**Four-wheel robot base for other people's equipment**

**Who and why**
- Research labs, inspection firms and advanced hobbyists want a tough, wired vehicle to put their own cameras and computers on.
- It has four driven wheels and steers by running its two sides at different speeds.
- We sell through specialist dealers, who also do repairs with hand tools. Wearing parts must be easy to get.

**Size and load**
- At most 480 mm long, 480 mm wide and 180 mm high.
- At least 40 mm under the body.
- At most 10 kg with its battery.
- Carries 2.3 kg on a clear, flat area of at least 170 x 160 mm.
- One person lifts it one-handed with its load. The lifting point takes a 250 N jerk.

**Driving**
- At least 1.8 m/s on the level.
- Climbs a 25 degree slope steadily with full load.
- 4 N m peak at each wheel.
- Takes commands from the user's radio or computer, and stops driving within 1 s if they are lost.

**Power**
- Four hours on a charge at an average draw of 80 W.
- 5 V and 12 V for the user's equipment, at least 2.5 A each.
- Battery changed without tools and without removing the user's equipment. It must not go in the wrong way round.
- Also recharges in place overnight.
- Charge readable at a glance from above.

**Environment**
- Indoors and outdoors: dust, grit, wet grass, light splashes. No immersion, and no formal protection rating.

**Making and cost**
- 100 a year.
- Middle of the market: cost matters, but a failure in the field costs us more.
- We are a small sheet-metal and machine shop. There is no money for moulds or press tools, and two people do all assembly.

## Design

**What the wheels have to do**

My mass aim is 7.7 kg, but I size the drive on the sum of the pieces: about 8.95 kg, plus 0.15 kg of leads. With 2.3 kg on deck that is 11.4 kg, or 112 N, so 28 N a wheel.

On a 25 degree slope the pull is 112 x sin 25 = 47 N. I add 10 N for soft ground. Shared by four wheels of 78.5 mm radius, that is 57 x 0.0785 / 4 = 1.1 N m each. With a grip of 1.0 an evenly loaded tyre slips at 28 x 0.0785 = 2.2 N m. The 4 N m peak is 1.8 times that, for moments when a wheel carries more than its share.

**Four motors or two**

One motor a side with a chain would need twice the torque from each motor, and separate bearings, a tensioner and a guard for four axles. I give each wheel its own gearmotor: four identical units, no chain.

Each is a bought 52 mm planetary unit rated at 1.5 N m and 260 rpm, or 1.5 x 27.2 = 41 W. Two stages of 1 + 21/5 = 5.2 give 27:1. Top speed is 0.157 x π x 260 / 60 = 2.1 m/s.

Two motors in line set the hull's width: 106 + 28 + 106 = 240 mm inside, 244 outside. The 28 mm between them holds terminals, encoders and leads. Over the tyres the robot is 440 mm wide, within the 480 mm allowed.

The two motors of a side share a driver channel limited to 13 A. If one jams and takes it all, it gives about 9 N m until its thermal protector opens. The gearbox bears 12.

**Wheel size and ground clearance**

The gearhead's radius of 26, a gap of 2.5 and the 1.5 mm floor put the hull's underside 30 mm below the axle. A clearance of 40 mm thus needs a tyre of at least 140 mm. I choose a 157 mm monster-truck wheel with a 17 mm hexagon, which dealers can get anywhere. It leaves 48.5 mm.

The hubs leave 12 mm between tyre and hull. Hubs 8 mm shorter would leave only 4 mm, where mud or stones can wedge.

The wheel hangs directly on the gearhead's bearings. They are 12 mm apart, and the tread's middle is 58 mm outside the outer one, which carries 70/12 = 5.8 times the wheel load. Its static rating of 2.36 kN is reached at 405 N on the wheel, 14 times the normal load, and sooner when a side force acts as well. A tyre that slides sideways in a turn adds 28 x 78.5 / 12 = 183 N, which makes about 346 N at the normal load, a seventh of the rating.

**Where the battery goes**

Four hours at 80 W is 320 Wh. Lead-acid at some 35 Wh/kg would weigh 9 kg. Lithium iron phosphate, 25.6 V and 12.8 Ah, holds 328 Wh in 2.6 kg.

The lowest place is between the axles, but the rear motors block the way to it from behind, and loading from above means removing the user's equipment. So the pack is flat, 304 x 132 x 35 mm, and slides in from the rear above the motors. The price is a higher centre of gravity.

It rests on a folded tray, whose underside is 4.8 mm above the motor cans. The pack plugs itself into a floating connector at the front. A bevel on one edge and a filled corner in the opening stop it going in upside down, and the connector end must lead. Two thumb screws hold the door, and its foam pads press the pack home.

**A hull that leaves few joints to seal**

A bolted box would need sealing along every edge, and a moulded one needs a mould. I fold four pieces of 5052 sheet and TIG weld them: a floor with rear wall, a top with nose, and two flanged sides. Top and floor are 1.5 mm, the sides 2 mm. The side plates' seams lie 10 mm in from the sides, where they can be dressed flush before powder coating.

Welding moves sheet, so nothing in the weldment is a fit. The motor holes are 32.8 mm for a 32 mm pilot. A turned ring outside the wall centres on the pilot, holds the shaft seal and clamps the wall under the four motor screws.

The deck and door close on foam. Spacers stop the squeeze at a third.

**Deck, gauge and handle**

The 2 mm deck has 14 M4 screws, and the user's equipment shares them with longer ones. Six stand over the pack, where in an open nut one 5 mm too long can pierce a cell. These six go into two steel bars with blind threads, 4 mm deep over a 2 mm floor. The floor shears at about π x 3 x 2 x 350 = 6,600 N, and a screw turned with 3 N m pushes with about 5,000. One that reaches more than 2 + 1 + 1.5 + 4 = 8.5 mm below the deck's top bottoms there before it clamps, so washers under its head must take up the excess. The charge gauge takes one front corner. Between it and the screw heads 194 x 184 mm stays clear.

The voltage of these cells says little about their charge, so the gauge reads the pack's own counter and lights eight lamps.

The handle is milled acetal. Its finger gap is straight for 100 mm along the bar; 60 mm would be tight for a large hand. With 250 N at mid-grip and screws 152 mm apart, 250 x 152 / 4 = 9,500 N mm acts on a 17 x 12 mm bar: about 24 MPa. Its screws go into nuts in the front wall. They are too far apart to hold the tray as well, which can't be wider than the bay, so the tray has two M4 screws of its own between the handle's feet.

**Electronics and leads**

Driver, converters and brake resistor sit on one aluminium plate against the left wall, which carries their heat away. A clear polycarbonate cover lifts off without disconnecting anything. The four plugs that join the electronics to the other leads differ in type or gender, so they cannot be crossed.

Both sides at their limit draw 26 A, and the user's outputs up to 55 / 25.6 = 2 A more. That is 28 A, under the 30 A main fuse, and lasts only until the motors' protectors open. The leads run on the floor, along the walls and under the tray and deck, clear of the battery. None crosses a moving joint.

**Assembly and service**

Weld, coat, press in the nuts and glue in the deck's two bars; the deck and its screws hold them in place while the glue sets. Each motor goes in through the top, enters its hole slantwise and swings home past its neighbour. Rings, rear-wall parts and electronics follow, then tray and handle, wheels, deck, battery and door.

A wheel comes off with one screw. A motor or the electronics needs deck, battery and tray out first, and the front left motor needs the electronics out as well.

**Check against the brief**

- Size: met. 419 x 440 mm over the tyres, 163.5 mm to the lamp tips.
- Clearance: met, 48.5 mm with tyres unsquashed.
- Mass: met as drawn, at about 9.1 kg by sum against 10. The relays, and 0.6 kg if the buyer wants the larger pack, must be added to the sum before release. My own aim of 7.7 kg is missed; battery and motors make up 5.5 kg.
- Payload and clear area: met, 2.3 kg and 194 x 184 mm.
- Lifting: 11.4 kg in one hand, load included, is to be tried. The grip is met at 24 MPa, as acetal yields at about 65; the thin front wall, which bears the handle alone, is to be tested. Hung by the handle, the pack rests on the door with 2.6 x 9.81 x 250/112 = 57 N in a jerk.
- Speed: met by rating, 2.1 m/s.
- Slope: met on torque, 1.1 against 1.5 N m; heating is to be tested. So is the grip on wet grass, where the climb takes at least tan 25 = 0.47.
- Peak torque: met for moments. Half of a channel's 13 A gives each motor about 9 / 2 = 4.5 N m against 4.
- Steering: met on torque. A turn on the spot at a grip of 1.0 takes 28 x 131 / 220 x 0.0785 = 1.3 N m a wheel, as each stands 220 mm from the robot's middle. That is under the rated 1.5, but soft ground adds some 0.2, so the heat of long turns is to be tested.
- Commands: they come in through a socket in the rear wall. The driver is set to stop 0.5 s after they are lost; to be tested. Holding on a slope is missed: without brakes it can then roll off downhill. Relays must short the motors whenever drive or power stops. What switches them, and what current their contacts must bear from motors shorted at full speed, is to be worked out. They can't brake a motor whose thermal protector has opened, so the remaining creep must be tested in that state too.
- Run time: met only with a new pack, 328 / 80 = 4.1 h. An aged or cold one will fall short. Four hours at 80% capacity take 320 / 0.8 = 400 Wh, 0.6 kg more and a pack 35 x 400 / 328 = 43 mm high, for which the hull must grow by 8 mm: does the buyer want it?
- Outputs: met by rating, 3 A each, if two of the socket's six 3 A contacts share the return. Fully used they take 51 + 3.5 = 55 W of the 80, losses included.
- Battery change: met, no tools, equipment stays on, and the pack enters one way only. Door and screws come off loose and can get lost: they need a tether and captive screws, which aren't drawn yet.
- Charging: met, 12.8 Ah at 3 A is 4.3 h plus the final taper.
- Gauge: eight steps, lit only when switched on; sunlight is to be tested.
- Dust and splashes: to be tested, also with thick mud and larger stones in the 12 mm between tyre and hull.
- Repairs: met, hand tools suffice.
- Wearing parts: met for wheels and shaft seals, which are trade sizes. Missed for the battery, which is built to size, and for the brushed gearmotors, which need a cross hole in the shaft and a thermal protector. Both come only from us, so we must keep them in stock. Whether that is easy enough for the dealers is for the buyer to say.
- Tooling: met, no moulds or press tools.
- Volume and labour: the processes suit 100 a year; assembly time is to be tested.
- Cost: not costed; parts and labour must be priced before release.

**Open points**

- Not yet in the model that follows: the relays, and the door's tether and captive screws. They hold up its release.
- So does the buyer's answer on the pack, and on the spares that only we stock.

design.py (build123d, millimetres) builds the pieces and their assembly, and ends with product, the parts list, where each made piece names the folder of its shop programs. Its other words: bodies: what moves as one, the first standing still; joins: how the copies of a body hold; joints: a tree, each at 0 in the pose drawn; holds_by: the pair that keeps a setting, or hand, or load; couples: gears, screws, belts and cables; rolls: how it runs on the floor; cables: drawn only; order: each copy with the way it comes from, and how far; show: about six seconds of the product at work; along: threaded on before the wire is fixed; carries: the load of its use; yearly: how many are made in a year; spec: the ratings, loads, sizes and flows of such a product; drives: what moves each axis; tools: tool points with their payload; unit: two parts of one bought reducer or screw. Part 1 of 3:

FILE: design.py
"""Four-wheel skid-steer robot base: a welded aluminium hull, four planetary gearmotors and a battery that slides in at the rear."""
import math

from build123d import *


# Running gear. The front, with the handle, is -x; the left side is -y.
WHEELBASE = 262
TRACK = 354  # leaves 12 between tyre and hull
TYRE_R = 78.5
AXLE_Z = TYRE_R

# Hull; its pieces are measured from the middle of its underside
HULL_L = 326
HULL_W = 244
HULL_H = 101.5
CLEARANCE = 48.5
SHEET = 1.5
EDGE_R = 4.5  # outside all bends
BEND_R = EDGE_R - SHEET
NOSE_TOP = 16  # 45 degree facets of the front
NOSE_BOTTOM = 20
SEAM_X = -98  # butt weld under the hull, behind the front motors
OPENING = (224, 174, 10)  # under the deck: length, width, corner radius
HULL_TOP = CLEARANCE + HULL_H
AXLE_H = AXLE_Z - CLEARANCE
REAR_WALL = HULL_L / 2 - SHEET

# Side plates, flanged all round and butt welded to top and floor
SIDE_T = 2
SIDE_BEND_R = EDGE_R - SIDE_T
SIDE_FLANGE = 10
MITRE_GAP = 1  # root gap between two flanges, welded shut
PILOT_HOLE = 32.8  # clears the gearhead's pilot: nothing in the weldment is a fit
SHEET_W = HULL_W - 2 * SIDE_FLANGE
WALL_Y = HULL_W / 2 - SIDE_T

# Holes and screws
CLEAR = {2: 2.4, 2.5: 2.9, 3: 3.4, 4: 4.5, 5: 5.5}
PITCH = {2: 0.4, 2.5: 0.45, 3: 0.5, 4: 0.7, 5: 0.8}
CLINCH = {4: (5.4, 7.9, 2), 5: (6.4, 8.7, 2)}  # shank, body, height
BUTTON = {3: (5.7, 1.65, 2), 4: (7.6, 2.2, 2.5), 5: (9.5, 2.75, 3)}  # ISO 7380: head, height, key
PAN = {2: (4, 1.6), 2.5: (5, 2.1), 3: (5.6, 2.4)}  # ISO 7045: head, height
WASHER = {3: (3.2, 7, 0.5), 5: (5.3, 10, 1)}  # ISO 7089: bore, outside, thickness
STUD = (3, 8)  # self-clinching, with a flush head: thread, length
SPACER = (4.3, 8)  # the screws of deck and door clamp through these, not through the foam
SPACER_GRIP = 0.2  # of the gasket, which keeps them captive
LEAD_IN = 0.5

# Deck
DECK = (254, 204, 10)
DECK_T = 2
DECK_SIDE_PITCH = 63.5
DECK_END_PITCH = 59.5
DECK_EDGE = 6
DECK_GASKET_T = 1.5
DECK_GAP = 1  # the spacers leave the gasket squeezed by a third
DECK_Z = HULL_TOP + DECK_GAP
DECK_BAR = (10, 131, 6)  # takes the three screws of one end, which stand over the battery
DECK_BAR_X = DECK[0] / 2 - DECK_EDGE
DECK_BAR_TAP = 4  # blind, so that no screw reaches the battery
DECK_NUTS = [((i - 1.5) * DECK_SIDE_PITCH, s * (DECK[1] / 2 - DECK_EDGE)) for s in (-1, 1) for i in range(4)]
DECK_BAR_SCREWS = [(s * DECK_BAR_X, i * DECK_END_PITCH) for s in (-1, 1) for i in (-1, 0, 1)]
DECK_SCREWS = DECK_NUTS + DECK_BAR_SCREWS

# Handle
HANDLE_Z = 106
HANDLE_T = 17
HANDLE_W = 173
HANDLE_OUT = 42.5
HANDLE_FOOT = 19.5  # width of a foot, and its height to the slanted face
HANDLE_GRIP_W = 116
HANDLE_BAR = 12
HANDLE_GAP_W = 106  # straight part of the finger gap, before its corners are rounded
HANDLE_INNER_R = 9
HANDLE_CORNER_R = 2.5
HANDLE_EDGE_R = 1.5
HANDLE_PITCH = 152
HANDLE_BORE = 11
HANDLE_SEAT = 15  # under the screw's washer; the screw ends flush with its nut
HANDLE_SCREW_L = 20

# Charge gauge
GAUGE_AT = (-91, -56.5)
GAUGE = (28, 49, 9.5)
GAUGE_SCREW_PITCH = 43.5
GAUGE_ROOM = (25, 37, 2)
GAUGE_ROOF = 1.5
GAUGE_BOARD = (24.4, 36.4, 2)
GAUGE_BOARD_T = 1
GAUGE_BOARD_Z = 2.2
GAUGE_POSTS = [(8.5, -14.5), (8.5, 14.5)]
GAUGE_POST_W = 6
GAUGE_POST_HOLE = 5.3
GAUGE_LEAD_AT = (7, 0)
GAUGE_LEAD_PITCH = 2  # of four wires in a square
GROMMET_HOLE = 6
GAUGE_PLUG = (6.5, 13.5, 7)
GAUGE_SOCKET_L = 12
GAUGE_PLUG_PITCH = 2.5
GAUGE_PLUG_AT = (-62, -77)  # under the deck, beside the battery
LED_D = 2.9
LED_HOLE = 3.1
LED_PITCH = 3.81
LED_ROW = (-6.5, -3)
LED_PROUD = 1
LED_LEGS = 2.54
LED_PIN_HOLE = 0.9
LEDS = [(LED_ROW[0], LED_ROW[1] + (3.5 - i) * LED_PITCH) for i in range(8)]  # two red, three yellow, three green

# Battery
BATTERY = (304, 132, 35)
BATTERY_X = 4.5
BATTERY_Z = 105.5  # underside
BATTERY_KEY = 7  # bevel along its upper left edge, so that it enters the bay one way only
BATTERY_FRONT, BATTERY_END = BATTERY_X - BATTERY[0] / 2, BATTERY_X + BATTERY[0] / 2
STRAP = (62, 5, 20, 1)  # as it lies folded: length, depth, width, webbing; it opens to a loop of 40
PAD = (30, 30, 3)  # the door's two press the battery home; the deck's two clear it by 0.5
PAD_T = 10
DOOR_PAD_PITCH = 98
DECK_PAD_PITCH = 180
STOP_PAD = (92, 21, 2)
STOP_PAD_T = 3
STOP_GAP = 2.5  # between battery and stop

# Battery tray: a channel from the front wall to the sill of the bay, 5 above the motors
TRAY_T = 1.2
TRAY_BEND_R = 1.5
TRAY_Z = BATTERY_Z - TRAY_T
TRAY_PLAY = 1  # on each side of the battery
TRAY_W = BATTERY[1] + 2 * (TRAY_PLAY + TRAY_T)  # over the guides
TRAY_H = 17
TRAY_END = HULL_L / 2 + 1
TRAY_TAB = (20, 6)  # lies on the front wall and takes a nut: width, and how far it reaches under the shelf
TRAY_SCREW_PITCH = 112  # level with the handle's screws, and between its feet
TRAY_SCREW_HOLE = 5  # in the front wall
TRAY_HOLE = 18
TRAY_HOLE_PITCH = 24
TRAY_HOLES = [((i - 3.5) * TRAY_HOLE_PITCH, j * TRAY_HOLE_PITCH) for i in range(8) for j in (-2, -1, 1, 2)]  # none over the motors
STOP_X = BATTERY_FRONT - STOP_GAP
STOP_H = 27
STOP_LIP_X = 0.5 - REAR_WALL  # in a bump the lip bears on the front wall

# Drawer connector on the tray's stop
DOCK_Z = 118
DOCK_NOSE = (24, 9)
DOCK_TAPER = (2, 4)  # on each side, and along the nose
DOCK_IN = 10  # how far the nose stands in the battery
DOCK_SPARE = 3  # travel that is left, so that the stop takes a bump and the connector doesn't
DOCK_REACH = TRAY_T + STOP_GAP + DOCK_IN
DOCK_PLAY = 0.15
DOCK_WINDOW = (25, 10, 1)
DOCK_FLANGE = (44, 14, 2.5)
DOCK_BODY = (24, 12, 9)
DOCK_STUDS = 36
DOCK_PIN = (3.5, 13)  # diameter, and length past the nose; it stays in contact if the battery sinks into the door's pads
DOCK_PINS = 10
DOCK_CUP = -5.7

# Bay and door
BAY = (TRAY_W + 0.8, BATTERY[2] + TRAY_T + 1.5, 2)
BAY_KEY = 9
BAY_Z = TRAY_Z + BAY[1] / 2
DOOR = (164, 48, 6)
DOOR_T = 3
DOOR_GASKET_T = 3
DOOR_GAP = 2  # the spacers leave the gasket squeezed by a third
DOOR_SCREW_PITCH = 151
THUMB_SCREW_L = 10

# Parts in the rear wall: y and z
PANEL_PLAY = 0.2
PANEL_HOLE = 12 + 2 * PANEL_PLAY
PANEL_FLAT = 5.45  # from the axis of a bush; it keeps the part from turning
FUSE_AT = (-102, 133.5)
SWITCH_AT = (96, 134.5)
CHARGE_AT = (-102, 112.5)
SIGNAL_AT = (96, 112.5)
TOGGLE_PIVOT = 7.8
TOGGLE_TILT = 11
TOGGLE_L = 16
FUSE_CAP_L = 7

# Harness
CLIP = (12, 12, 1.5)  # adhesive base
CLIP_ROOM = (7, 6.5)
CLIP_H = CLIP[2] + CLIP_ROOM[1] / 2
MOTOR_LANE = 24  # y of the motor leads on the floor
CROSSING_X = 88  # of the leads to and from the main fuse
CHARGE_FUSE = (24, 20, 11)
CHARGE_FUSE_AT = (108, 116)  # x and z on the left wall

# Connectors on the leads of the electronics, stuck to the floor; no two can be mixed up
# Width, height, length of the socket and of the plug, depth of the nose, pitch of the poles
XT60 = (16, 8.2, 16, 8, 7, 7.2)
XT30 = (10.2, 5.2, 11, 6, 5, 5)
MICRO_FIT = (25.6, 8.4, 17, 7, 7, 3)
SHROUD_T = 0.8
PLUG_GRIP = 0.04
MATING_Y = -72
SIGNAL_X = -62

# Gearmotor, from the face of its gearhead
GEARHEAD_D = 52
GEARHEAD_L = 40
CAN_D = 42
CAN_L = 66
CAN_WALL = 1.5
MOTOR_L = GEARHEAD_L + CAN_L
PILOT_D = 32
PILOT_H = 3.5
MOTOR_PCD = 40
MOTOR_THREAD_L = 9
SHAFT_D = 12
SHAFT_PLAY = 0.03
SHAFT_L = 32
SHAFT_FLAT = 11
SHAFT_FLAT_L = 10
ROTOR_SHAFT_D = 5
ROTOR_R = 14
ROTOR_STUB = 7
RING_R = 21  # pitch radii
SUN_R = 5
STAGE_RATIO = 1 + RING_R / SUN_R
BEARING = (12, 28, 8)
BEARING_SEATS = (-5, -17)
PROTECTOR = (4, 16, 7)
MOTOR_TAB_R = 17
MOTOR_TAB_L = 6
ENCODER_D = 28
ENCODER_H = 9
END_BOSS = (17.5, 2)
SEAL = (12, 22, 5)
SEAL_GRIP = 0.25  # on the diameter, in its seat and on the shaft
MOTOR_FACE_Y = WALL_Y

# Motor ring: it sits on the gearhead's pilot outside the wall, clamps the wall and holds the shaft seal
MOTOR_RING = (49, 3)
RING_BOSS_D = 30
PILOT_BORE = PILOT_D + 0.05
PILOT_DEPTH = 1.8
SEAL_DEPTH = PILOT_DEPTH + SEAL[2]
RING_H = SEAL_DEPTH + 1
SHAFT_HOLE = 16
RING_LEAD_IN = 0.3

# Hub, from its inner end
HUB_D = 22
HUB_NECK_D = 20
HUB_COLLAR_L = 25
HUB_BORE_L = 21
HUB_HEX = 16.95  # fits the 17 mm hexagon of the wheel
HUB_HEX_L = 9
HUB_NOSE = 2  # lead-in for the hexagon
HUB_PIN_D = 4
HUB_PIN_AT = 7
HUB_SET_AT = 16
HUB_THREAD_L = 13
HUB_DRILL_L = 17
HUB_START = SHAFT_L - HUB_BORE_L  # from the gearhead's face

# Rim and tyre, from the middle of the tread outward
RIM_LIP_R = 43.5
RIM_SEAT_R = 40
RIM_HALF = 30
RIM_FLANGE = 2
RIM_FACE = 17
RIM_SOCKET = (3, 11)  # mouth and floor of the hexagon
RIM_HEX = 17.05
RIM_RECESS = (13.5, 1.5)
RIM_WINDOWS = 6
RIM_WINDOW_EDGE = 0.8
RIM_PHASE = 45
TYRE_HALF = 41  # over the carcass; the lugs stand out further
TREAD_DEPTH = 3
SHOULDER_R = 18
SIDEWALL_R = 54.5  # where the tyre is widest
TYRE_WALL = 2
BEAD_W = 6
TREAD_PITCHES = 20
TREAD_PHASE = 5.5
RIB_W = 3.6
HUB_L = TRACK / 2 + RIM_SOCKET[1] - MOTOR_FACE_Y - HUB_START
# Tread blocks: along the tread, across it
RIB_TOOTH = [(-9.5, 1), (-6, 3.8), (-2.5, 1)]
INNER_BLOCK = [(-3, 6.5), (5.5, 13.5), (10.5, 9.5), (12.5, 11), (11, 13), (15, 16), (21, 11), (16.5, 7.5), (15, 8.5), (12.5, 6.5), (13.5, 5.2), (11, 3.8), (7.5, 6), (2, 4.2)]
SHOULDER_LUG = [(7.5, 14.5), (-5, 24.5), (-3.5, 26), (-4.5, 31), (-7.5, 45), (2.5, 45), (3.5, 31), (7, 25), (5.5, 23), (8, 21), (10.5, 22.5), (14, 20.5)]
# Tops of the two kinds of lug, from the crown down the shoulder: radius, across
LONG_LUG_TOP = [(77, 14), (74.4, 28.5), (73, 29.3), (68.5, 39), (61, 43), (57, 39.8)]
SHORT_LUG_TOP = [(77.2, 14), (73, 33), (70.8, 34.8), (66.8, 39.3), (62, 41), (59, 39.5)]

# Electronics, from the middle of their four wall screws: x to the front, y up, z into the hull
BOX_Z = 105.5
BOX_SCREWS = [(i * 28.5, j * 22.5) for i in (-1, 1) for j in (-1, 1)]
# The aluminium plate that lies on the wall, and all that it carries
PLATE = (184, 62, 3)
PLATE_X = 8
PLATE_T = 2
DRIVER = (76, 52)
SINK = (70, 54, 6)
TERMINALS = (-29, 0, 29)  # left motors, supply, right motors
TERMINAL = (15, 12, 16)
TERMINAL_PITCH = 7.2
TERMINAL_Y = TERMINAL[1] / 2 - DRIVER[1] / 2
CLAMP_TERMINAL = (8, 10, 9)
CLAMP_AT = (-34, 18)
HEADER = (26, 7.6, 8.5)
HEADER_AT = (20, 20)
POWER_BOARD = (44, 52, 2)
BOARD_T = 1.6
POWER_AT = (63.5, 0)
POWER_HOLES = [(i * 18, j * 22) for i in (-1, 1) for j in (-1, 1)]
POWER_POST = (4.2, 5)  # self-clinching standoff: diameter, length
POWER_IN_AT = (-8.3, -20.5)
POWER_OUT_AT = (5.7, -15.7)
GAP_PAD = (40, 28, 3.5)  # under the converters, squeezed to 3
GAP_PAD_Y = 4.5
RESISTOR = (14, 49, 15)
RESISTOR_X = -68
RESISTOR_FOOT = (7, 11, 2.5)
RESISTOR_HOLES = [(s * 10.7, s * -19.85) for s in (-1, 1)]
RESISTOR_TAGS = 72
# The polycarbonate cover
COVER = (150, 62)
COVER_X = 24
COVER_T = 1.5
COVER_R = 2
COVER_POST = (5.5, 30, 8)  # hexagon standoff: across flats, length, depth of its threads
COVER_H = COVER_POST[1] + COVER_T
COVER_HOLE = 4  # the cover grows with heat
COVER_POSTS = [(COVER_X + s * (COVER[0] / 2 - 8), 0) for s in (-1, 1)]
LEAD_NOTCH = (116, 21)  # in the lower wall: width, height
CLAMP_NOTCH = (10, 14)  # in the rear wall
VENT = (5, 34, 2)
VENTS = [(COVER_X + 12 * k, 0) for k in range(-4, 5)]

UP = (Align.CENTER, Align.CENTER, Align.MIN)
DOWN = (Align.CENTER, Align.CENTER, Align.MAX)


# ---------------------------------------------------------------- hull

def hull_profile(inset=0):
    """The hull seen from the side, drawn in by inset."""
    x, slant = HULL_L / 2 - inset, inset * math.tan(math.radians(22.5))
    low, high = inset, HULL_H - inset
    with BuildSketch() as profile:
        Polygon((x, high), (NOSE_TOP - HULL_L / 2 + slant, high), (-x, HULL_H - NOSE_TOP - slant), (-x, NOSE_BOTTOM + slant),
                (NOSE_BOTTOM - HULL_L / 2 + slant, low), (x, low), align=None)
        if inset < EDGE_R:
            fillet([v for v in profile.vertices() if v.X < 0 or v.Y < HULL_H / 2], EDGE_R - inset)
    return profile.sketch


def floor_zone():
    """The part of the hull's section that belongs to the floor sheet."""
    with BuildSketch() as zone:
        with Locations((SEAM_X, -1)):
            Rectangle(HULL_L, HULL_H - SHEET + 1, align=Align.MIN)
    return zone.sketch


def make_hull_top():
    outer, inner, floor = hull_profile(), hull_profile(SHEET), floor_zone()
    with BuildPart() as top:
        with BuildSketch(Plane.XZ):
            add(outer)
            add(inner, mode=Mode.SUBTRACT)
            add(floor, mode=Mode.SUBTRACT)
        extrude(amount=SHEET_W / 2, both=True)
        with BuildSketch(Plane.XY.offset(HULL_H)):
            RectangleRounded(*OPENING)
            with Locations(*DECK_NUTS):
                Circle(CLINCH[4][0] / 2)
            with Locations(*DECK_BAR_SCREWS):
                Circle(CLEAR[4] / 2)
        extrude(amount=-SHEET, mode=Mode.SUBTRACT)
        with BuildSketch(Plane.YZ.offset(-HULL_L / 2)):
            with Locations((0, HANDLE_Z - CLEARANCE)):
                with GridLocations(HANDLE_PITCH, 0, 2, 1):
                    Circle(CLINCH[5][0] / 2)
                with GridLocations(TRAY_SCREW_PITCH, 0, 2, 1):
                    Circle(TRAY_SCREW_HOLE / 2)
        extrude(amount=SHEET, mode=Mode.SUBTRACT)
    return top.part


def bay_outline():
    """Seen from behind; the filled corner matches the battery's bevel."""
    with BuildSketch() as bay:
        Rectangle(*BAY[:2])
        chamfer(bay.vertices().group_by(Axis.X)[0].sort_by(Axis.Y)[-1], BAY_KEY)
        fillet(bay.vertices(), BAY[2])
    return bay.sketch


def rear_wall_holes():
    """Seen from behind: the bay, the door's nuts, and four holes with a flat."""
    bay = bay_outline()
    with BuildSketch() as panel:
        Circle(PANEL_HOLE / 2)
        with Locations((0, -PANEL_FLAT - PANEL_PLAY)):
            Rectangle(PANEL_HOLE, PANEL_HOLE, align=(Align.CENTER, Align.MAX), mode=Mode.SUBTRACT)
    with BuildSketch() as holes:
        with Locations((0, BAY_Z - CLEARANCE)):
            add(bay)
            with GridLocations(DOOR_SCREW_PITCH, 0, 2, 1):
                Circle(CLINCH[4][0] / 2)
        with Locations(*[(y, z - CLEARANCE) for y, z in (FUSE_AT, SWITCH_AT, CHARGE_AT, SIGNAL_AT)]):
            add(panel.sketch)
    return holes.sketch


def make_hull_floor():
    outer, inner, floor, holes = hull_profile(), hull_profile(SHEET), floor_zone(), rear_wall_holes()
    with BuildPart() as pan:
        with BuildSketch(Plane.XZ):
            add(outer)
            add(inner, mode=Mode.SUBTRACT)
            add(floor, mode=Mode.INTERSECT)
        extrude(amount=SHEET_W / 2, both=True)
        with BuildSketch(Plane.YZ.offset(HULL_L / 2)):
            add(holes)
        extrude(amount=-SHEET, mode=Mode.SUBTRACT)
    return pan.part


MOTOR_CENTRES = [(s * WHEELBASE / 2, AXLE_H) for s in (-1, 1)]
MOTOR_HOLES = [(MOTOR_PCD / 2 * math.cos(math.radians(a)), MOTOR_PCD / 2 * math.sin(math.radians(a))) for a in (45, 135, 225, 315)]


def side_edges():
    """The edges of a side plate's flat face: start, direction, length, and how far the flange runs on past each end to meet the next."""
    corners = sorted((Vector(v) for v in hull_profile(EDGE_R).vertices()), key=lambda p: math.atan2(p.Y - HULL_H / 2, p.X))
    runs = [b - a for a, b in zip(corners, corners[1:] + corners[:1])]
    past = [SIDE_BEND_R * math.tan(math.radians(a.get_angle(b)) / 2) - MITRE_GAP / 2 for a, b in zip(runs[-1:] + runs, runs)]
    return [(start, run.normalized(), run.length, ends) for start, run, ends in zip(corners, runs, zip(past, past[1:] + past[:1]))]


def side_flange(length, ends):
    """A flange along x with its bend, which widens from the face to the mitre; the face lies toward +y."""
    before, after = ends
    with BuildPart() as flange:
        for angle in range(0, 91, 15):
            share = math.sin(math.radians(angle))
            with BuildSketch(Plane((0, 0, EDGE_R), x_dir=(1, 0, 0), z_dir=(0, -math.cos(math.radians(angle)), share))):
                with Locations((-before * share, -EDGE_R)):
                    Rectangle(length + (before + after) * share, SIDE_T, align=Align.MIN)
        loft()
        with Locations((-before, -EDGE_R, EDGE_R)):
            Box(length + before + after, SIDE_T, SIDE_FLANGE - EDGE_R, align=Align.MIN)
    return flange.part


def make_side_right():
    """Outer face on z = 0. The vees between its flanges, which the welder fills and grinds round, are drawn open."""
    face = hull_profile(EDGE_R)
    flanges = [Plane(start, x_dir=along, z_dir=(0, 0, 1)) * side_flange(length, ends) for start, along, length, ends in side_edges()]
    with BuildPart() as side:
        extrude(face, SIDE_T, dir=(0, 0, 1))
        add(flanges)
        with Locations(*MOTOR_CENTRES):
            Hole(PILOT_HOLE / 2)
            with Locations(*MOTOR_HOLES):
                Hole(CLEAR[4] / 2)
    return side.part


def make_side_left():
    blank = mirror(make_side_right(), Plane.XY)
    with BuildPart() as side:
        add(blank)
        with Locations((0, BOX_Z - CLEARANCE)), Locations(*BOX_SCREWS):
            Hole(CLEAR[3] / 2)
    return side.part


GAUGE_SCREWS = [(GAUGE_AT[0], GAUGE_AT[1] + s * GAUGE_SCREW_PITCH / 2) for s in (-1, 1)]
GROMMET_AT = (GAUGE_AT[0] + GAUGE_LEAD_AT[0], GAUGE_AT[1] + GAUGE_LEAD_AT[1])


def make_deck():
    with BuildPart() as deck:
        with BuildSketch():
            RectangleRounded(*DECK)
        extrude(amount=DECK_T)
        with Locations(*DECK_SCREWS):
            Hole(CLEAR[4] / 2)
        with Locations(*GAUGE_SCREWS):
            Hole(CLEAR[2.5] / 2)
        with Locations(GROMMET_AT):
            Hole(GROMMET_HOLE / 2)
    return deck.part


def make_deck_bar():
    """The face that lies under the hull's top sheet is z = 0; the threads are closed toward the battery."""
    with BuildPart() as bar:
        Box(*DECK_BAR, align=UP)
        chamfer(bar.edges().group_by(Axis.Z)[-1], LEAD_IN)
        with GridLocations(0, DECK_END_PITCH, 1, 3):
            Cylinder(4 / 2, DECK_BAR_TAP, align=UP, mode=Mode.SUBTRACT)  # milled flat at the bottom, tapped M4 with a bottoming tap: the deck's screws go 3.5 deep
    return bar.part


def make_deck_gasket():
    with BuildPart() as gasket:
        with BuildSketch():
            RectangleRounded(*(size - 1 for size in DECK))
            RectangleRounded(*OPENING, mode=Mode.SUBTRACT)
            with Locations(*DECK_SCREWS):
                Circle((SPACER[1] - SPACER_GRIP) / 2, mode=Mode.SUBTRACT)
        extrude(amount=DECK_GASKET_T)
    return gasket.part


def make_door():
    with BuildPart() as door:
        with BuildSketch():
            RectangleRounded(*DOOR)
        extrude(amount=DOOR_T)
        with GridLocations(DOOR_SCREW_PITCH, 0, 2, 1):
            Hole(CLEAR[4] / 2)
    return door.part


def make_door_gasket():
    with BuildPart() as gasket:
        with BuildSketch():
            RectangleRounded(*DOOR)
            RectangleRounded(*BAY, mode=Mode.SUBTRACT)
            with GridLocations(DOOR_SCREW_PITCH, 0, 2, 1):
                Circle((SPACER[1] - SPACER_GRIP) / 2, mode=Mode.SUBTRACT)
        extrude(amount=DOOR_GASKET_T)
    return gasket.part


def make_pad():
    with BuildPart() as pad:
        with BuildSketch():
            RectangleRounded(*PAD)
        extrude(amount=PAD_T)
    return pad.part


def make_stop_pad():
    with BuildPart() as pad:
        with BuildSketch():
            RectangleRounded(*STOP_PAD)
            RectangleRounded(*DOCK_WINDOW, mode=Mode.SUBTRACT)
        extrude(amount=STOP_PAD_T)
    return pad.part


def tray_angle(corner, first, second):
    """Section of a bend of the tray, from its outside corner: two legs along the axes, each with its sign."""
    (x, y), u, v = corner, math.copysign(TRAY_T, first), math.copysign(TRAY_T, second)
    with BuildSketch() as angle:
        Polygon((x, y), (x + first, y), (x + first, y + v), (x + u, y + v), (x + u, y + second), (x, y + second), align=None)
        fillet(angle.vertices().sort_by_distance((x, y, 0))[0], TRAY_BEND_R + TRAY_T)
        fillet(angle.vertices().sort_by_distance((x + u, y + v, 0))[0], TRAY_BEND_R)
    return angle.sketch


def make_tray():
    """The shelf lies on z = 0 and has a guide along each side. Its front turns up as the battery's stop, and the guides run on to tabs on the front wall."""
    t, bend, y = TRAY_T, TRAY_BEND_R + TRAY_T, TRAY_W / 2
    front, stop_back = STOP_X + TRAY_BEND_R, STOP_X - t
    guide, tab = tray_angle((y, 0), -y, TRAY_H), tray_angle((-REAR_WALL, y), front + REAR_WALL, -TRAY_TAB[0])
    foot, lip = tray_angle((stop_back, 0), 2 * bend, STOP_H / 2), tray_angle((STOP_X, STOP_H), STOP_LIP_X - STOP_X, -STOP_H / 2)
    with BuildPart() as tray:
        with BuildSketch(Plane.YZ.offset(front)):
            add(guide)
        extrude(amount=TRAY_END - front, dir=(1, 0, 0))
        with BuildSketch(Plane.XY.offset(bend)):
            add(tab)
        extrude(amount=TRAY_H - bend, dir=(0, 0, 1))
        with Locations((-REAR_WALL, y - TRAY_TAB[0], -TRAY_TAB[1])):
            Box(t, TRAY_TAB[0] - 2 * bend, TRAY_TAB[1] + bend, align=Align.MIN)
        mirror(about=Plane.XZ)
        with BuildSketch(Plane.XZ):
            add([foot, lip])
        extrude(amount=STOP_PAD[0] / 2, both=True)
        with Locations(*TRAY_HOLES):
            Hole(TRAY_HOLE / 2)
        with BuildSketch(Plane.YZ.offset(stop_back)):
            with Locations((0, DOCK_Z - TRAY_Z)):
                RectangleRounded(*DOCK_WINDOW)
                with GridLocations(DOCK_STUDS, 0, 2, 1):
                    Circle(STUD[0] / 2)
        with BuildSketch(Plane.YZ.offset(-REAR_WALL)):
            with Locations((0, HANDLE_Z - TRAY_Z)), GridLocations(TRAY_SCREW_PITCH, 0, 2, 1):
                Circle(CLINCH[4][0] / 2)
        extrude(amount=t, mode=Mode.SUBTRACT)
    return tray.part


def handle_outline():
    """The feet stand on y = 0."""
    outer, inner, gap = HANDLE_W / 2, HANDLE_W / 2 - HANDLE_FOOT, HANDLE_OUT - HANDLE_BAR
    half = [(HANDLE_GAP_W / 2, gap), (inner, HANDLE_FOOT), (inner, 0), (outer, 0), (outer, HANDLE_FOOT), (HANDLE_GRIP_W / 2, HANDLE_OUT)]
    with BuildSketch() as outline:
        Polygon(*half, *[(-x, y) for x, y in half[::-1]], align=None)
        fillet([v for v in outline.vertices() if 0 < v.Y < HANDLE_OUT and abs(v.X) < outer], HANDLE_INNER_R)
        fillet([v for v in outline.vertices() if v.Y == HANDLE_OUT or v.Y > 0 and abs(v.X) == outer], HANDLE_CORNER_R)
    return outline.sketch


def make_handle():
    outline = handle_outline()
    with BuildPart() as handle:
        extrude(outline, HANDLE_T / 2, both=True)
        rims = handle.edges().group_by(Axis.Z)
        fillet([e for e in rims[0] + rims[-1] if e.center().Y > 1], HANDLE_EDGE_R)
        with Locations(Location((0, HANDLE_OUT, 0), (-90, 0, 0))), GridLocations(HANDLE_PITCH, 0, 2, 1):
            CounterBoreHole(CLEAR[5] / 2, HANDLE_BORE / 2, HANDLE_OUT - HANDLE_SEAT)
    return handle.part


# ---------------------------------------------------------------- gauge

def gauge_upper_room():
    """Room for the parts on the gauge board, between the two posts that carry it."""
    with BuildSketch() as room:
        RectangleRounded(*GAUGE_ROOM)
        for x, y in GAUGE_POSTS:
            with Locations((x + GAUGE_POST_W / 2, y + math.copysign(GAUGE_POST_W / 2, y))):
                RectangleRounded(2 * GAUGE_POST_W, 2 * GAUGE_POST_W, GAUGE_ROOM[2], mode=Mode.SUBTRACT)
        walls = [v for v in room.vertices() if v.X > 0 and (abs(v.X - GAUGE_ROOM[0] / 2) < 0.01 or abs(abs(v.Y) - GAUGE_ROOM[1] / 2) < 0.01)]
        fillet(walls, GAUGE_ROOM[2])
    return room.sketch


def make_gauge_housing():
    upper, board_top = gauge_upper_room(), GAUGE_BOARD_Z + GAUGE_BOARD_T
    with BuildPart() as housing:
        Box(*GAUGE, align=UP)
        with BuildSketch():
            RectangleRounded(*GAUGE_ROOM)
        extrude(amount=board_top, mode=Mode.SUBTRACT)
        extrude(upper, GAUGE[2] - GAUGE_ROOF, dir=(0, 0, 1), mode=Mode.SUBTRACT)
        with Locations(*LEDS):
            Hole(LED_HOLE / 2)
        with GridLocations(0, GAUGE_SCREW_PITCH, 1, 2):
            Hole(2.5 / 2)  # tapped M2.5
        with Locations(*GAUGE_POSTS):
            Cylinder(2 / 2, board_top + GAUGE_POST_HOLE, align=UP, mode=Mode.SUBTRACT)  # tapped M2
    return housing.part


def make_gauge_board():
    with BuildPart() as board:
        with BuildSketch():
            RectangleRounded(*GAUGE_BOARD)
        extrude(amount=GAUGE_BOARD_T)
        with Locations(*GAUGE_POSTS):
            Hole(2.2 / 2)
        with Locations(*LEDS), GridLocations(LED_LEGS, 0, 2, 1):
            Hole(LED_PIN_HOLE / 2)
    return board.part


def make_led():
    """A 3 mm lamp without a flange, on legs; z = 0 is the board's underside."""
    tip, length = GAUGE[2] + LED_PROUD - GAUGE_BOARD_Z, 5
    with BuildPart() as led:
        with Locations((0, 0, tip)):
            Cylinder(LED_D / 2, length, align=DOWN)
        fillet(led.edges().sort_by(Axis.Z)[-1], LED_D / 2 - 0.1)
        with Locations((0, 0, -1)), GridLocations(LED_LEGS, 0, 2, 1):
            Cylinder(0.4, tip - length + 1.5, align=UP)
    return led.part


def make_grommet():
    with BuildPart() as grommet:
        with BuildSketch(Plane.XZ):
            bore, neck, flange = GROMMET_HOLE / 2 - 1, GROMMET_HOLE / 2, GROMMET_HOLE / 2 + 1.5
            Polygon((bore, -1), (flange, -1), (flange, 0), (neck, 0), (neck, DECK_T), (flange, DECK_T), (flange, DECK_T + 1), (bore, DECK_T + 1), align=None)
        revolve(axis=Axis.Z)
    return grommet.part


def make_gauge_socket():
    with BuildPart() as socket:
        Box(*GAUGE_PLUG[:2], GAUGE_SOCKET_L, align=DOWN)
        Box(GAUGE_PLUG[0] - 2, GAUGE_PLUG[1] - 2, GAUGE_SOCKET_L / 2, align=DOWN, mode=Mode.SUBTRACT)
    return socket.part


def make_gauge_plug():
    """Its key and latch are left off."""
    with BuildPart() as plug:
        Box(GAUGE_PLUG[0] - 2, GAUGE_PLUG[1] - 2, GAUGE_SOCKET_L / 2, align=DOWN)
        chamfer(plug.edges().group_by(Axis.Z)[0], 0.4)
        Box(GAUGE_PLUG[0], GAUGE_PLUG[1] - 1, GAUGE_PLUG[2], align=UP)
    return plug.part


# ---------------------------------------------------------------- wheel drive

def make_hub():
    with BuildPart() as hub:
        with BuildSketch(Plane.XZ):
            bore, collar, neck = SHAFT_D / 2, HUB_D / 2, HUB_NECK_D / 2
            Polygon((0, HUB_BORE_L), (bore, HUB_BORE_L), (bore, LEAD_IN), (bore + LEAD_IN, 0), (collar - LEAD_IN, 0), (collar, LEAD_IN),
                    (collar, HUB_COLLAR_L), (neck, HUB_COLLAR_L + collar - neck), (neck, HUB_L - HUB_NOSE), (neck - HUB_NOSE, HUB_L), (0, HUB_L), align=None)
        revolve(axis=Axis.Z)
        with BuildSketch(Plane.XY.offset(HUB_L)):
            Circle(HUB_D / 2)
            RegularPolygon(HUB_HEX / 2, 6, major_radius=False, mode=Mode.SUBTRACT)
        extrude(amount=-HUB_HEX_L, mode=Mode.SUBTRACT)
        with Locations((0, 0, HUB_L)):
            Hole(5 / 2, HUB_DRILL_L)  # tapped M5
        with Locations((0, 0, HUB_PIN_AT)):
            Cylinder(HUB_PIN_D / 2, HUB_D + 2, rotation=(90, 0, 0), mode=Mode.SUBTRACT)
        with Locations((0, 0, HUB_SET_AT)):
            Cylinder(5 / 2, HUB_D, rotation=(0, 90, 0), align=UP, mode=Mode.SUBTRACT)  # tapped M5
    return hub.part


def make_motor_ring():
    """The face that lies on the wall is z = 0."""
    r, t, boss, pilot, seat, hole = MOTOR_RING[0] / 2, MOTOR_RING[1], RING_BOSS_D / 2, PILOT_BORE / 2, SEAL[1] / 2, SHAFT_HOLE / 2
    with BuildPart() as ring:
        with BuildSketch(Plane.XZ):
            # the seal's seat is H8
            Polygon((r, 0), (r, t - LEAD_IN), (r - LEAD_IN, t), (boss, t), (boss, RING_H - LEAD_IN), (boss - LEAD_IN, RING_H), (hole, RING_H), (hole, SEAL_DEPTH), (seat, SEAL_DEPTH),
                    (seat, PILOT_DEPTH + LEAD_IN), (seat + LEAD_IN, PILOT_DEPTH), (pilot, PILOT_DEPTH), (pilot, RING_LEAD_IN), (pilot + RING_LEAD_IN, 0), align=None)
        revolve(axis=Axis.Z)
        with Locations(*MOTOR_HOLES):
            Hole(CLEAR[4] / 2)
    return ring.part


def make_gearhead():
    """Aluminium nose with two bearing seats, steel ring gear and aluminium motor flange; the teeth are left plain."""
    r, seat, end = GEARHEAD_D / 2, BEARING[1] / 2, -GEARHEAD_L
    pilot, ring = (PILOT_D - SHAFT_PLAY) / 2, RING_R
    front, rear = BEARING_SEATS
    with BuildPart() as head:
        with BuildSketch(Plane.XZ):
            Polygon((seat - 1, PILOT_H), (pilot - 0.3, PILOT_H), (pilot, PILOT_H - 0.3), (pilot, 0), (r - 1, 0), (r, -1), (r, end), (SUN_R + 1, end),
                    (SUN_R + 1, end + 2.5), (ring, end + 2.5), (ring, rear), (seat, rear), (seat, rear + BEARING[2]), (seat - 1, rear + BEARING[2]),
                    (seat - 1, front), (seat, front), (seat, front + BEARING[2]), (seat - 1, front + BEARING[2]), align=None)
            with Locations((r, rear), (r, end + 2.5)):
                Rectangle(0.8, 0.5, mode=Mode.SUBTRACT)
        revolve(axis=Axis.Z)
        with Locations(*MOTOR_HOLES):
            Cylinder(4 / 2, MOTOR_THREAD_L + 1, align=DOWN, mode=Mode.SUBTRACT)
    return head.part


def make_output_bearing():
    with BuildPart() as bearing:
        Cylinder(BEARING[1] / 2, BEARING[2], align=UP)
        Hole(BEARING[0] / 2)
        with BuildSketch(Plane.XY, Plane.XY.offset(BEARING[2] - 0.3)):
            Circle(BEARING[1] / 2 - 1.2)
            Circle(BEARING[0] / 2 + 1.4, mode=Mode.SUBTRACT)
        extrude(amount=0.3, mode=Mode.SUBTRACT)
    return bearing.part


CARRIER_T = 2.5
PLANET_W = 7
SECOND_STAGE_Z = BEARING_SEATS[1] - 0.2
FIRST_STAGE_Z = SECOND_STAGE_Z - CARRIER_T - PLANET_W - 0.3


def planet_stage(top):
    """A carrier plate with its three planets as plain rollers."""
    with BuildPart() as stage:
        with Locations((0, 0, top)):
            Cylinder(RING_R - 4, CARRIER_T, align=DOWN)
        with Locations((0, 0, top - CARRIER_T)), PolarLocations((RING_R + SUN_R) / 2, 3):
            Cylinder((RING_R - SUN_R) / 2 - 0.1, PLANET_W, align=DOWN)
    return stage.part


def make_output_shaft():
    stage = planet_stage(SECOND_STAGE_Z)
    with BuildPart() as shaft:
        with Locations((0, 0, SHAFT_L)):
            Cylinder((SHAFT_D - SHAFT_PLAY) / 2, SHAFT_L - SECOND_STAGE_Z, align=DOWN)
        chamfer(shaft.edges().group_by(Axis.Z)[-1], 0.8)
        add(stage)
        with Locations((SHAFT_FLAT, 0, SHAFT_L)):
            Box(SHAFT_D, SHAFT_D, SHAFT_FLAT_L, align=DOWN, mode=Mode.SUBTRACT)
        with Locations((0, 0, HUB_START + HUB_PIN_AT)):
            Cylinder(HUB_PIN_D / 2, 2 * SHAFT_D, rotation=(90, 0, 0), mode=Mode.SUBTRACT)
    return shaft.part


def make_first_carrier():
    stage = planet_stage(FIRST_STAGE_Z)
    with BuildPart() as carrier:
        add(stage)
        with Locations((0, 0, FIRST_STAGE_Z)):
            Cylinder(SUN_R, PLANET_W + 0.1, align=UP)
    return carrier.part


def make_rotor():
    pinion = FIRST_STAGE_Z - CARRIER_T - 0.2
    with BuildPart() as rotor:
        with BuildSketch(Plane.XY.offset(-GEARHEAD_L - 13)):
            Circle(ROTOR_R)
            with PolarLocations(ROTOR_R, 5):
                Rectangle(8, 7, mode=Mode.SUBTRACT)
        extrude(amount=-28)  # laminations
        with Locations((0, 0, -GEARHEAD_L - 10)):
            Cylinder(ROTOR_R - 5, 34, align=DOWN)  # winding
        with Locations((0, 0, -MOTOR_L + 3)):
            Cylinder(5, 10, align=UP)  # commutator
        with Locations((0, 0, pinion)):
            Cylinder(SUN_R, PLANET_W, align=DOWN)
            Cylinder((ROTOR_SHAFT_D - SHAFT_PLAY) / 2, MOTOR_L + ROTOR_STUB + pinion, align=DOWN)
    return rotor.part


def make_motor_can():
    """Drawn steel can and end cap, with two ferrite magnets, brushes and terminal tabs."""
    r, top, end = CAN_D / 2, -GEARHEAD_L, -MOTOR_L
    with BuildPart() as can:
        with Locations((0, 0, top)):
            Cylinder(r, CAN_L, align=DOWN)
        fillet(can.edges().group_by(Axis.Z)[0], CAN_WALL)
        with Locations((0, 0, end + CAN_WALL)):
            Cylinder(r - CAN_WALL, CAN_L - 2 * CAN_WALL, align=UP, mode=Mode.SUBTRACT)
        with BuildSketch(Plane.XY.offset(top - 10)):
            Circle(r - 1)
            Circle(ROTOR_R + 0.5, mode=Mode.SUBTRACT)
            Rectangle(14, CAN_D, mode=Mode.SUBTRACT)
        extrude(amount=-34)
        with Locations((0, 0, end + CAN_WALL)), GridLocations(0, 20.2, 1, 2):
            Box(5, 10, 8, align=UP)
        with Locations((0, 0, end)):
            Cylinder(END_BOSS[0] / 2, END_BOSS[1], align=DOWN)
            with GridLocations(0, 2 * MOTOR_TAB_R, 1, 2):
                Box(4.8, 0.8, MOTOR_TAB_L, align=DOWN)
        Hole(ROTOR_SHAFT_D / 2)
    return can.part


def make_motor_protector():
    """A bimetal cut-out on the end cap, in series with one brush; the motor's current and its heat both open it."""
    with BuildPart() as protector:
        with Locations((12, 0, CAN_WALL - MOTOR_L)):
            Box(*PROTECTOR, align=UP)
        fillet(protector.edges().filter_by(Axis.Y), 1)
    return protector.part


def make_encoder():
    """A cap with two Hall sensors, centred by the motor's end boss and stuck to its end face."""
    with BuildPart() as cap:
        Cylinder(ENCODER_D / 2, ENCODER_H, align=DOWN)
        chamfer(cap.edges().group_by(Axis.Z)[0], 1)
        Cylinder(END_BOSS[0] / 2 + 0.05, ENCODER_H - 1.5, align=DOWN, mode=Mode.SUBTRACT)
        with Locations((0, 0, -ENCODER_H / 2)), GridLocations(ENCODER_D, 0, 2, 1):
            Box(5, 9, 5)  # four-way sockets, one to each side; the lead's plug is left off
    return cap.part


def make_encoder_magnet():
    with BuildPart() as magnet:
        Cylinder(9, 4, align=UP)
        Hole(ROTOR_SHAFT_D / 2)
    return magnet.part


def make_shaft_seal():
    """The air side lies on z = 0."""
    r, outer, w = (SEAL[0] - SEAL_GRIP) / 2, (SEAL[1] + SEAL_GRIP) / 2, SEAL[2]
    with BuildPart() as seal:
        with BuildSketch(Plane.XZ):
            Polygon((outer - 0.4, 0), (outer, 0.5), (outer, w), (outer - 1.3, w), (outer - 1.3, 1.4), (r + 1.6, 1.4), (r + 1.6, 4.6), (r + 1, 4.6), (r, 3.6), (r + 0.9, 1.4),
                    (r, 0.4), (r + 0.6, 0), align=None)
        revolve(axis=Axis.Z)
    return seal.part


def make_rim():
    lip, seat, half, face = RIM_LIP_R, RIM_SEAT_R, RIM_HALF, RIM_FACE
    bead, flange = RIM_HALF - RIM_FLANGE - BEAD_W, RIM_HALF - RIM_FLANGE
    with BuildPart() as rim:
        with BuildSketch(Plane.XZ):
            Polygon((0, face), (14.5, face), (15.5, face - 1), (34, face + 4.5), (35.5, face + 6), (36.8, face + 6.5), (37, half - 3), (38.5, half - 2.5), (39, half),
                    (lip, half), (lip, flange), (seat, flange), (seat, bead), (seat - 2, bead), (seat - 2, -bead), (seat, -bead), (seat, -flange), (lip, -flange), (lip, -half),
                    (38.5, -half), (38, -bead - 2), (36.3, -bead - 1), (36.3, face + 2), (16, face - 4), (13, face - 5), (13, RIM_SOCKET[0]), (0, RIM_SOCKET[0]), align=None)
        revolve(axis=Axis.Z)
        with BuildSketch(mode=Mode.PRIVATE) as window:
            Polygon((16.8, -5.5), (26, -9.8), (30.5, -8.5), (32, 0), (30.5, 8.5), (26, 9.8), (16.8, 5.5), align=None)
            fillet(window.vertices().group_by(Axis.X)[0], 7)
            fillet([v for v in window.vertices() if 25.9 < v.X < 31], 3)
            fillet(window.vertices().group_by(Axis.X)[-1], 30)
        with BuildSketch():
            with PolarLocations(0, RIM_WINDOWS, RIM_PHASE):
                add(window.sketch)
        extrude(amount=half, mode=Mode.SUBTRACT)
        dish = rim.faces().filter_by(GeomType.CONE).filter_by(lambda f: len(f.edges()) > 4 * RIM_WINDOWS).sort_by(Axis.Z)[-1]
        fillet([e for e in dish.edges() if e.geom_type not in (GeomType.CIRCLE, GeomType.LINE)], RIM_WINDOW_EDGE)
        with BuildSketch(Plane.XY.offset(RIM_SOCKET[1])):
            RegularPolygon(RIM_HEX / 2, 6, major_radius=False)
        extrude(amount=RIM_SOCKET[0] - RIM_SOCKET[1], mode=Mode.SUBTRACT)
        with Locations((0, 0, face)):
            CounterBoreHole(CLEAR[5] / 2, RIM_RECESS[0] / 2, RIM_RECESS[1])
            with PolarLocations(11, 8):
                Hole(1.1, 2)
        with Locations((0, 0, half)), PolarLocations(41.3, 24):
            Hole(0.8, 0.8)
    return rim.part


def carcass_section(inset):
    """Section of the tyre under its tread, inset from the outside: a wide crown, round shoulders and sidewalls that roll in to the rim."""
    crown, shoulder, centre = TYRE_R - TREAD_DEPTH - inset, SHOULDER_R - inset, TYRE_HALF - SHOULDER_R
    rise = TYRE_R - TREAD_DEPTH - SHOULDER_R - SIDEWALL_R
    turn = math.degrees(2 * math.atan2(rise, centre))
    joint = (SIDEWALL_R + shoulder * math.cos(math.radians(turn)), centre + shoulder * math.sin(math.radians(turn)))
    roll, flange = SIDEWALL_R - RIM_LIP_R - inset, RIM_HALF - RIM_FLANGE
    widest, foot = (SIDEWALL_R, TYRE_HALF - inset), (SIDEWALL_R - roll, TYRE_HALF - inset - roll)
    edge = flange - BEAD_W
    bead = [(foot[0], edge), (RIM_SEAT_R - 2, edge), (RIM_SEAT_R - 2, 0)] if inset else [(RIM_LIP_R, flange), (RIM_SEAT_R, flange), (RIM_SEAT_R, 0)]
    with BuildSketch() as section:
        with BuildLine():
            ThreePointArc((joint[0], -joint[1]), (crown, 0), joint)
            for s in (1, -1):
                RadiusArc((joint[0], s * joint[1]), (widest[0], s * widest[1]), -s * shoulder)
                RadiusArc((widest[0], s * widest[1]), (foot[0], s * foot[1]), -s * roll)
                Polyline(*[(r, s * z) for r, z in (foot, *bead)])
        make_face()
    return section.sketch


def crown_block(outline, radius):
    """A block on the crown of the tyre: its outline, stood up radially."""
    with BuildPart() as block:
        with BuildSketch(Plane.YZ.offset(SIDEWALL_R)):
            Polygon(*outline, align=None)
        extrude(amount=TYRE_R, dir=(1, 0, 0))
        Cylinder(radius, 2 * TYRE_HALF, rotation=(0, 0, 180), mode=Mode.INTERSECT)
    return block.part


def shoulder_lug(top):
    """A lug that steps down the shoulder in flat facets."""
    with BuildPart() as lug:
        with BuildSketch(Plane.YZ.offset(SIDEWALL_R)):
            Polygon(*SHOULDER_LUG, align=None)
        extrude(amount=TYRE_R, dir=(1, 0, 0))
        with BuildSketch(Plane.XZ):
            Polygon(*top, (0, top[-1][1]), (0, top[0][1]), align=None)
        extrude(amount=TYRE_HALF, both=True, mode=Mode.INTERSECT)
    return lug.part


def make_tyre():
    step = 360 / TREAD_PITCHES
    outside, inside = carcass_section(0), carcass_section(TYRE_WALL)
    tooth, inner = crown_block(RIB_TOOTH, TYRE_R - 0.3), crown_block(INNER_BLOCK, TYRE_R - 0.6)
    lugs = [shoulder_lug(top) for top in (LONG_LUG_TOP, SHORT_LUG_TOP)]
    half = [b.rotate(Axis.Z, k * step + TREAD_PHASE) for k in range(TREAD_PITCHES) for b in (tooth, inner, lugs[k % 2])]
    tread = half + [b.mirror(Plane.XY).rotate(Axis.Z, step / 2) for b in half]
    with BuildPart() as tyre:
        with BuildSketch(Plane.XZ):
            add(outside)
            with Locations((TYRE_R - TREAD_DEPTH, 0)):
                Rectangle(2 * TREAD_DEPTH, RIB_W)
        revolve(axis=Axis.Z)
        add(tread)
        with BuildSketch(Plane.XZ):
            add(inside)
        revolve(axis=Axis.Z, mode=Mode.SUBTRACT)
    return tyre.part


def make_tyre_foam():
    inside = carcass_section(TYRE_WALL)
    with BuildPart() as foam:
        with BuildSketch(Plane.XZ):
            add(inside)
        revolve(axis=Axis.Z)
    return foam.part


# ---------------------------------------------------------------- electronics

POWER_SCREWS = [(POWER_AT[0] + x, POWER_AT[1] + y) for x, y in POWER_HOLES]
RESISTOR_STUDS = [(RESISTOR_X + x, y) for x, y in RESISTOR_HOLES]
POWER_IN, POWER_OUT = (tuple(a + b for a, b in zip(POWER_AT, at)) for at in (POWER_IN_AT, POWER_OUT_AT))


def make_plate():
    """It leads the heat of driver, converters and brake resistor into the wall; its studs and standoffs lie flush behind."""
    with BuildPart() as plate:
        with BuildSketch():
            with Locations((PLATE_X, 0)):
                RectangleRounded(*PLATE)
        extrude(amount=PLATE_T)
        with Locations(*BOX_SCREWS):
            Hole(CLEAR[3] / 2)
        with Locations(*POWER_SCREWS):
            Hole(POWER_POST[0] / 2)
        with Locations(*COVER_POSTS, *RESISTOR_STUDS):
            Hole(STUD[0] / 2)
    return plate.part


def make_cover():
    """Sheet with four walls bent down hot. It stands on z = 0, and lifts off the leads, which lie in open notches."""
    (length, width), bend = COVER, COVER_R + COVER_T
    with BuildPart() as room:
        with Locations((COVER_X, 0)):
            Box(length - 2 * COVER_T, width - 2 * COVER_T, COVER_H - COVER_T, align=UP)
        fillet(room.edges().group_by(Axis.Z)[-1], COVER_R)
    with BuildPart() as cover:
        with Locations((COVER_X, 0)):
            Box(length, width, COVER_H, align=UP)
        fillet(cover.edges().group_by(Axis.Z)[-1], bend)
        add(room.part, mode=Mode.SUBTRACT)
        with Locations((COVER_X, 0)), GridLocations(length, width, 2, 2):
            Box(2 * bend, 2 * bend, COVER_H, align=UP, mode=Mode.SUBTRACT)
        with Locations((COVER_X, -width / 2)):
            Box(LEAD_NOTCH[0], 2 * bend, LEAD_NOTCH[1], align=UP, mode=Mode.SUBTRACT)
        with Locations((COVER_X - length / 2, CLAMP_AT[1])):
            Box(2 * bend, *CLAMP_NOTCH, align=UP, mode=Mode.SUBTRACT)
        with BuildSketch(Plane.XY.offset(COVER_H)):
            with Locations(*VENTS):
                RectangleRounded(*VENT)
            with Locations(*COVER_POSTS):
                Circle(COVER_HOLE / 2)
        extrude(amount=-COVER_T, mode=Mode.SUBTRACT)
    return cover.part


def make_gap_pad():
    with BuildPart() as pad:
        Box(*GAP_PAD, align=UP)
    return pad.part

def make_brake_resistor():
    """A finned aluminium case with a foot at two corners and a tag at each end."""
    with BuildPart() as resistor:
        Box(*RESISTOR, align=UP)
        chamfer(resistor.edges().filter_by(Axis.Y).group_by(Axis.Z)[-1], 2)
        with Locations((0, 0, RESISTOR[2])), GridLocations(3, 0, 3, 1):
            Box(1.2, RESISTOR[1], 1.5, align=DOWN, mode=Mode.SUBTRACT)
        with Locations((0, 0, RESISTOR[2] / 2)):
            Cylinder(1.2, RESISTOR_TAGS, rotation=(90, 0, 0))
        with Locations(*RESISTOR_HOLES):
            Box(RESISTOR_FOOT[0] + 0.4, *RESISTOR_FOOT[1:], align=UP)
            Hole(3.2 / 2)
    return resistor.part


def make_power_board():
    with BuildPart() as board:
        with BuildSketch():
            RectangleRounded(*POWER_BOARD)
        extrude(amount=BOARD_T)
        with Locations(*POWER_HOLES):
            Hole(3.2 / 2)
    return board.part


def make_driver_sink():
    with BuildPart() as sink:
        Box(*SINK, align=UP)
        chamfer(sink.edges().filter_by(Axis.Z), 1.5)
        with Locations(*BOX_SCREWS):
            Hole(3 / 2)
    return sink.part


def make_driver_board():
    with BuildPart() as board:
        with Locations((0, 0, SINK[2])):
            Box(*DRIVER, BOARD_T, align=UP)
    return board.part


def make_driver_parts():
    """Screw terminals for supply, motors and brake resistor, capacitors, power transistors, the controller and the signal header."""
    with BuildPart() as parts:
        with Locations((0, 0, SINK[2] + BOARD_T)):
            Box(DRIVER[0] - 6, DRIVER[1] - 4, 0.2, align=UP)  # the layer of small parts
            with Locations(*[(x, TERMINAL_Y) for x in TERMINALS]):
                Box(*TERMINAL, align=UP)
                with Locations((0, 0, TERMINAL[2])), GridLocations(TERMINAL_PITCH, 0, 2, 1):
                    Hole(2.5, 2)
            with Locations(CLAMP_AT):
                Box(*CLAMP_TERMINAL, align=UP)
            with Locations((0, -5)), GridLocations(12, 0, 2, 1):
                Cylinder(5, 16, align=UP)
            with Locations((-24, -1), (24, -1)), GridLocations(12, 13, 2, 2):
                Box(10, 10, 4.4, align=UP)
            with Locations((0, 12)):
                Box(10, 10, 1.4, align=UP)
            with Locations(HEADER_AT):
                Box(*HEADER, align=UP)
    return parts.part


def connector_nose(size, grip=0):
    """What a plug's nose and its socket's room share, with a polarising corner."""
    with BuildSketch() as nose:
        Rectangle(size[0] - 2 * SHROUD_T, size[1] - 2 * SHROUD_T + grip)
        chamfer(nose.vertices().sort_by(Axis((0, 0, 0), (1, 1, 0)))[-1], 1.2 + grip)
    return nose.sketch


def lead_socket(size):
    """The half with the shrouded pins; its mouth is z = 0."""
    nose = connector_nose(size)
    with BuildPart() as socket:
        Box(*size[:3], align=DOWN)
        chamfer(socket.edges().filter_by(Axis.Z), 0.4)
        extrude(nose, size[4], dir=(0, 0, -1), mode=Mode.SUBTRACT)
    return socket.part


def lead_plug(size):
    """The half with the female contacts; its nose goes in below z = 0."""
    nose = connector_nose(size, PLUG_GRIP)
    with BuildPart() as plug:
        extrude(nose, size[4], dir=(0, 0, -1))
        chamfer(plug.edges().group_by(Axis.Z)[0], 0.3)
        Box(*size[:2], size[3], align=UP)
    return plug.part


def make_supply_socket():
    return lead_socket(XT60)


def make_supply_plug():
    return lead_plug(XT60)


def make_motor_socket():
    return lead_socket(XT30)


def make_motor_plug():
    return lead_plug(XT30)


def make_signal_socket():
    socket = lead_socket(MICRO_FIT)
    with BuildPart() as housing:
        add(socket)
        with Locations((0, MICRO_FIT[1] / 2, -2)):
            Box(3, 2.4, 2, align=DOWN)  # catch
    return housing.part


def make_signal_plug():
    plug, top = lead_plug(MICRO_FIT), MICRO_FIT[1] / 2
    with BuildPart() as housing:
        add(plug)
        with BuildSketch(Plane.YZ):
            # the latch, over the socket's catch; a thumb on its tail lifts it
            Polygon((top, 1), (top + 1.4, 1), (top + 1.4, -4.2), (top + 0.3, -4.2), (top + 0.3, -4.8), (top + 2.4, -6.5), (top + 2.4, 7), (top + 1.4, 7), (top + 1.4, 2), (top, 2), align=None)
        extrude(amount=2, both=True)
    return housing.part


# ---------------------------------------------------------------- battery

def make_battery():
    """Eight pouch cells in two stacks with their protection board, between glass-fibre end plates in a sleeve; the drawer connector's socket is sunk in the front."""
    front = Plane((-BATTERY[0] / 2, 0, DOCK_Z - BATTERY_Z), x_dir=(0, 1, 0), z_dir=(1, 0, 0))
    with BuildPart() as pack:
        Box(*BATTERY, align=UP)
        chamfer(pack.edges().filter_by(Axis.X).group_by(Axis.Y)[0].sort_by(Axis.Z)[-1], BATTERY_KEY)
        fillet(pack.edges(), 3)
        with BuildSketch(front):
            Rectangle(*(size + 2 * DOCK_PLAY for size in DOCK_NOSE))
        extrude(amount=DOCK_IN + DOCK_SPARE, mode=Mode.SUBTRACT)
        chamfer(pack.faces().sort_by(Axis.X)[0].inner_wires().edges(), LEAD_IN)
        with BuildSketch(front):
            with GridLocations(DOCK_PINS, 0, 2, 1):
                Circle(DOCK_PIN[0] / 2)
        extrude(amount=DOCK_IN + DOCK_SPARE + DOCK_PIN[1], mode=Mode.SUBTRACT)
    return pack.part


def make_strap():
    """A loop of webbing, folded flat. It runs on as a band round the pack, under the sleeve."""
    length, depth, width, t = STRAP
    with BuildPart() as strap:
        with BuildSketch(Plane.XZ):
            with Locations((0, depth / 2)):
                SlotOverall(length, depth)
                SlotOverall(length - 2 * t, depth - 2 * t, mode=Mode.SUBTRACT)
        extrude(amount=width / 2, both=True)
    return strap.part


def make_dock_contact():
    """A pin along z, with a solder cup that points down."""
    with BuildPart() as contact:
        with Locations((0, 0, DOCK_REACH + DOCK_PIN[1])):
            Cylinder(DOCK_PIN[0] / 2, DOCK_REACH + DOCK_PIN[1] - DOCK_CUP, align=DOWN)
        chamfer(contact.edges().group_by(Axis.Z)[-1], 0.8)
        with Locations((0, DOCK_PIN[0] / 2, DOCK_CUP)):
            Box(DOCK_PIN[0], DOCK_BODY[1] / 2 + DOCK_PIN[0] / 2, DOCK_PIN[0], align=(Align.CENTER, Align.MAX, Align.CENTER))
    return contact.part


def make_dock():
    """The flange lies behind the stop, under z = 0. The nose floats in it by 1.5 each way; that, and the two signal contacts, are left off."""
    contact = make_dock_contact()
    with BuildPart() as dock:
        Box(*DOCK_NOSE, DOCK_REACH - DOCK_TAPER[1], align=UP)
        with BuildSketch(Plane.XY.offset(DOCK_REACH - DOCK_TAPER[1])):
            Rectangle(*DOCK_NOSE)
        with BuildSketch(Plane.XY.offset(DOCK_REACH)):
            Rectangle(*(size - 2 * DOCK_TAPER[0] for size in DOCK_NOSE))
        loft()
        Box(*DOCK_FLANGE, align=DOWN)
        Box(*DOCK_BODY, align=DOWN)
        with GridLocations(DOCK_STUDS, 0, 2, 1):
            Hole(CLEAR[3] / 2)
        with GridLocations(DOCK_PINS, 0, 2, 1):
            add(contact, mode=Mode.SUBTRACT)
    return dock.part


# ---------------------------------------------------------------- parts in the rear wall; its inner face is z = 0

def bush_flat():
    """What the flat takes off an M12 bush."""
    with BuildSketch() as flat:
        with Locations((0, -PANEL_FLAT)):
            Rectangle(8, 2, align=(Align.CENTER, Align.MAX))
    return flat.sketch


def make_toggle_case():
    flat = bush_flat()
    with BuildPart() as case:
        Box(29, 19, 20, align=DOWN)
        chamfer(case.edges().group_by(Axis.Z)[0], 1)
        with Locations((0, 0, -20)), GridLocations(12, 0, 2, 1):
            Box(0.8, 6.3, 8, align=DOWN)
        Cylinder(6, 12, align=UP)
        chamfer(case.edges().group_by(Axis.Z)[-1], 0.4)
        extrude(flat, 12, mode=Mode.SUBTRACT)
        with Locations((0, 0, 3)):
            Cylinder(4.35, 10, align=UP, mode=Mode.SUBTRACT)
    return case.part


def make_toggle_lever():
    with BuildPart() as lever:
        with Locations(Location((0, 0, TOGGLE_PIVOT), (0, -TOGGLE_TILT, 0))):
            Sphere(4.3)
            Cone(1.7, 2.2, TOGGLE_L, align=UP)
            with Locations((0, 0, TOGGLE_L)):
                Sphere(2.25)
    return lever.part


def make_fuse_holder():
    flat = bush_flat()
    with BuildPart() as holder:
        with Locations((0, 0, SHEET)):
            Cylinder(7.5, 2, align=UP)
            Cylinder(6, 12, align=DOWN)
            Cylinder(5.2, 30, align=DOWN)
        with BuildSketch(Plane.XY.offset(SHEET)):
            add(flat)
        extrude(amount=-12, mode=Mode.SUBTRACT)
        with Locations((0, 0, SHEET - 30)), GridLocations(6, 0, 2, 1):
            Box(0.8, 4.8, 7, align=DOWN)
        with Locations((0, 0, SHEET + 2)):
            CounterBoreHole(3.25, 4.5, 7, 28)
    return holder.part
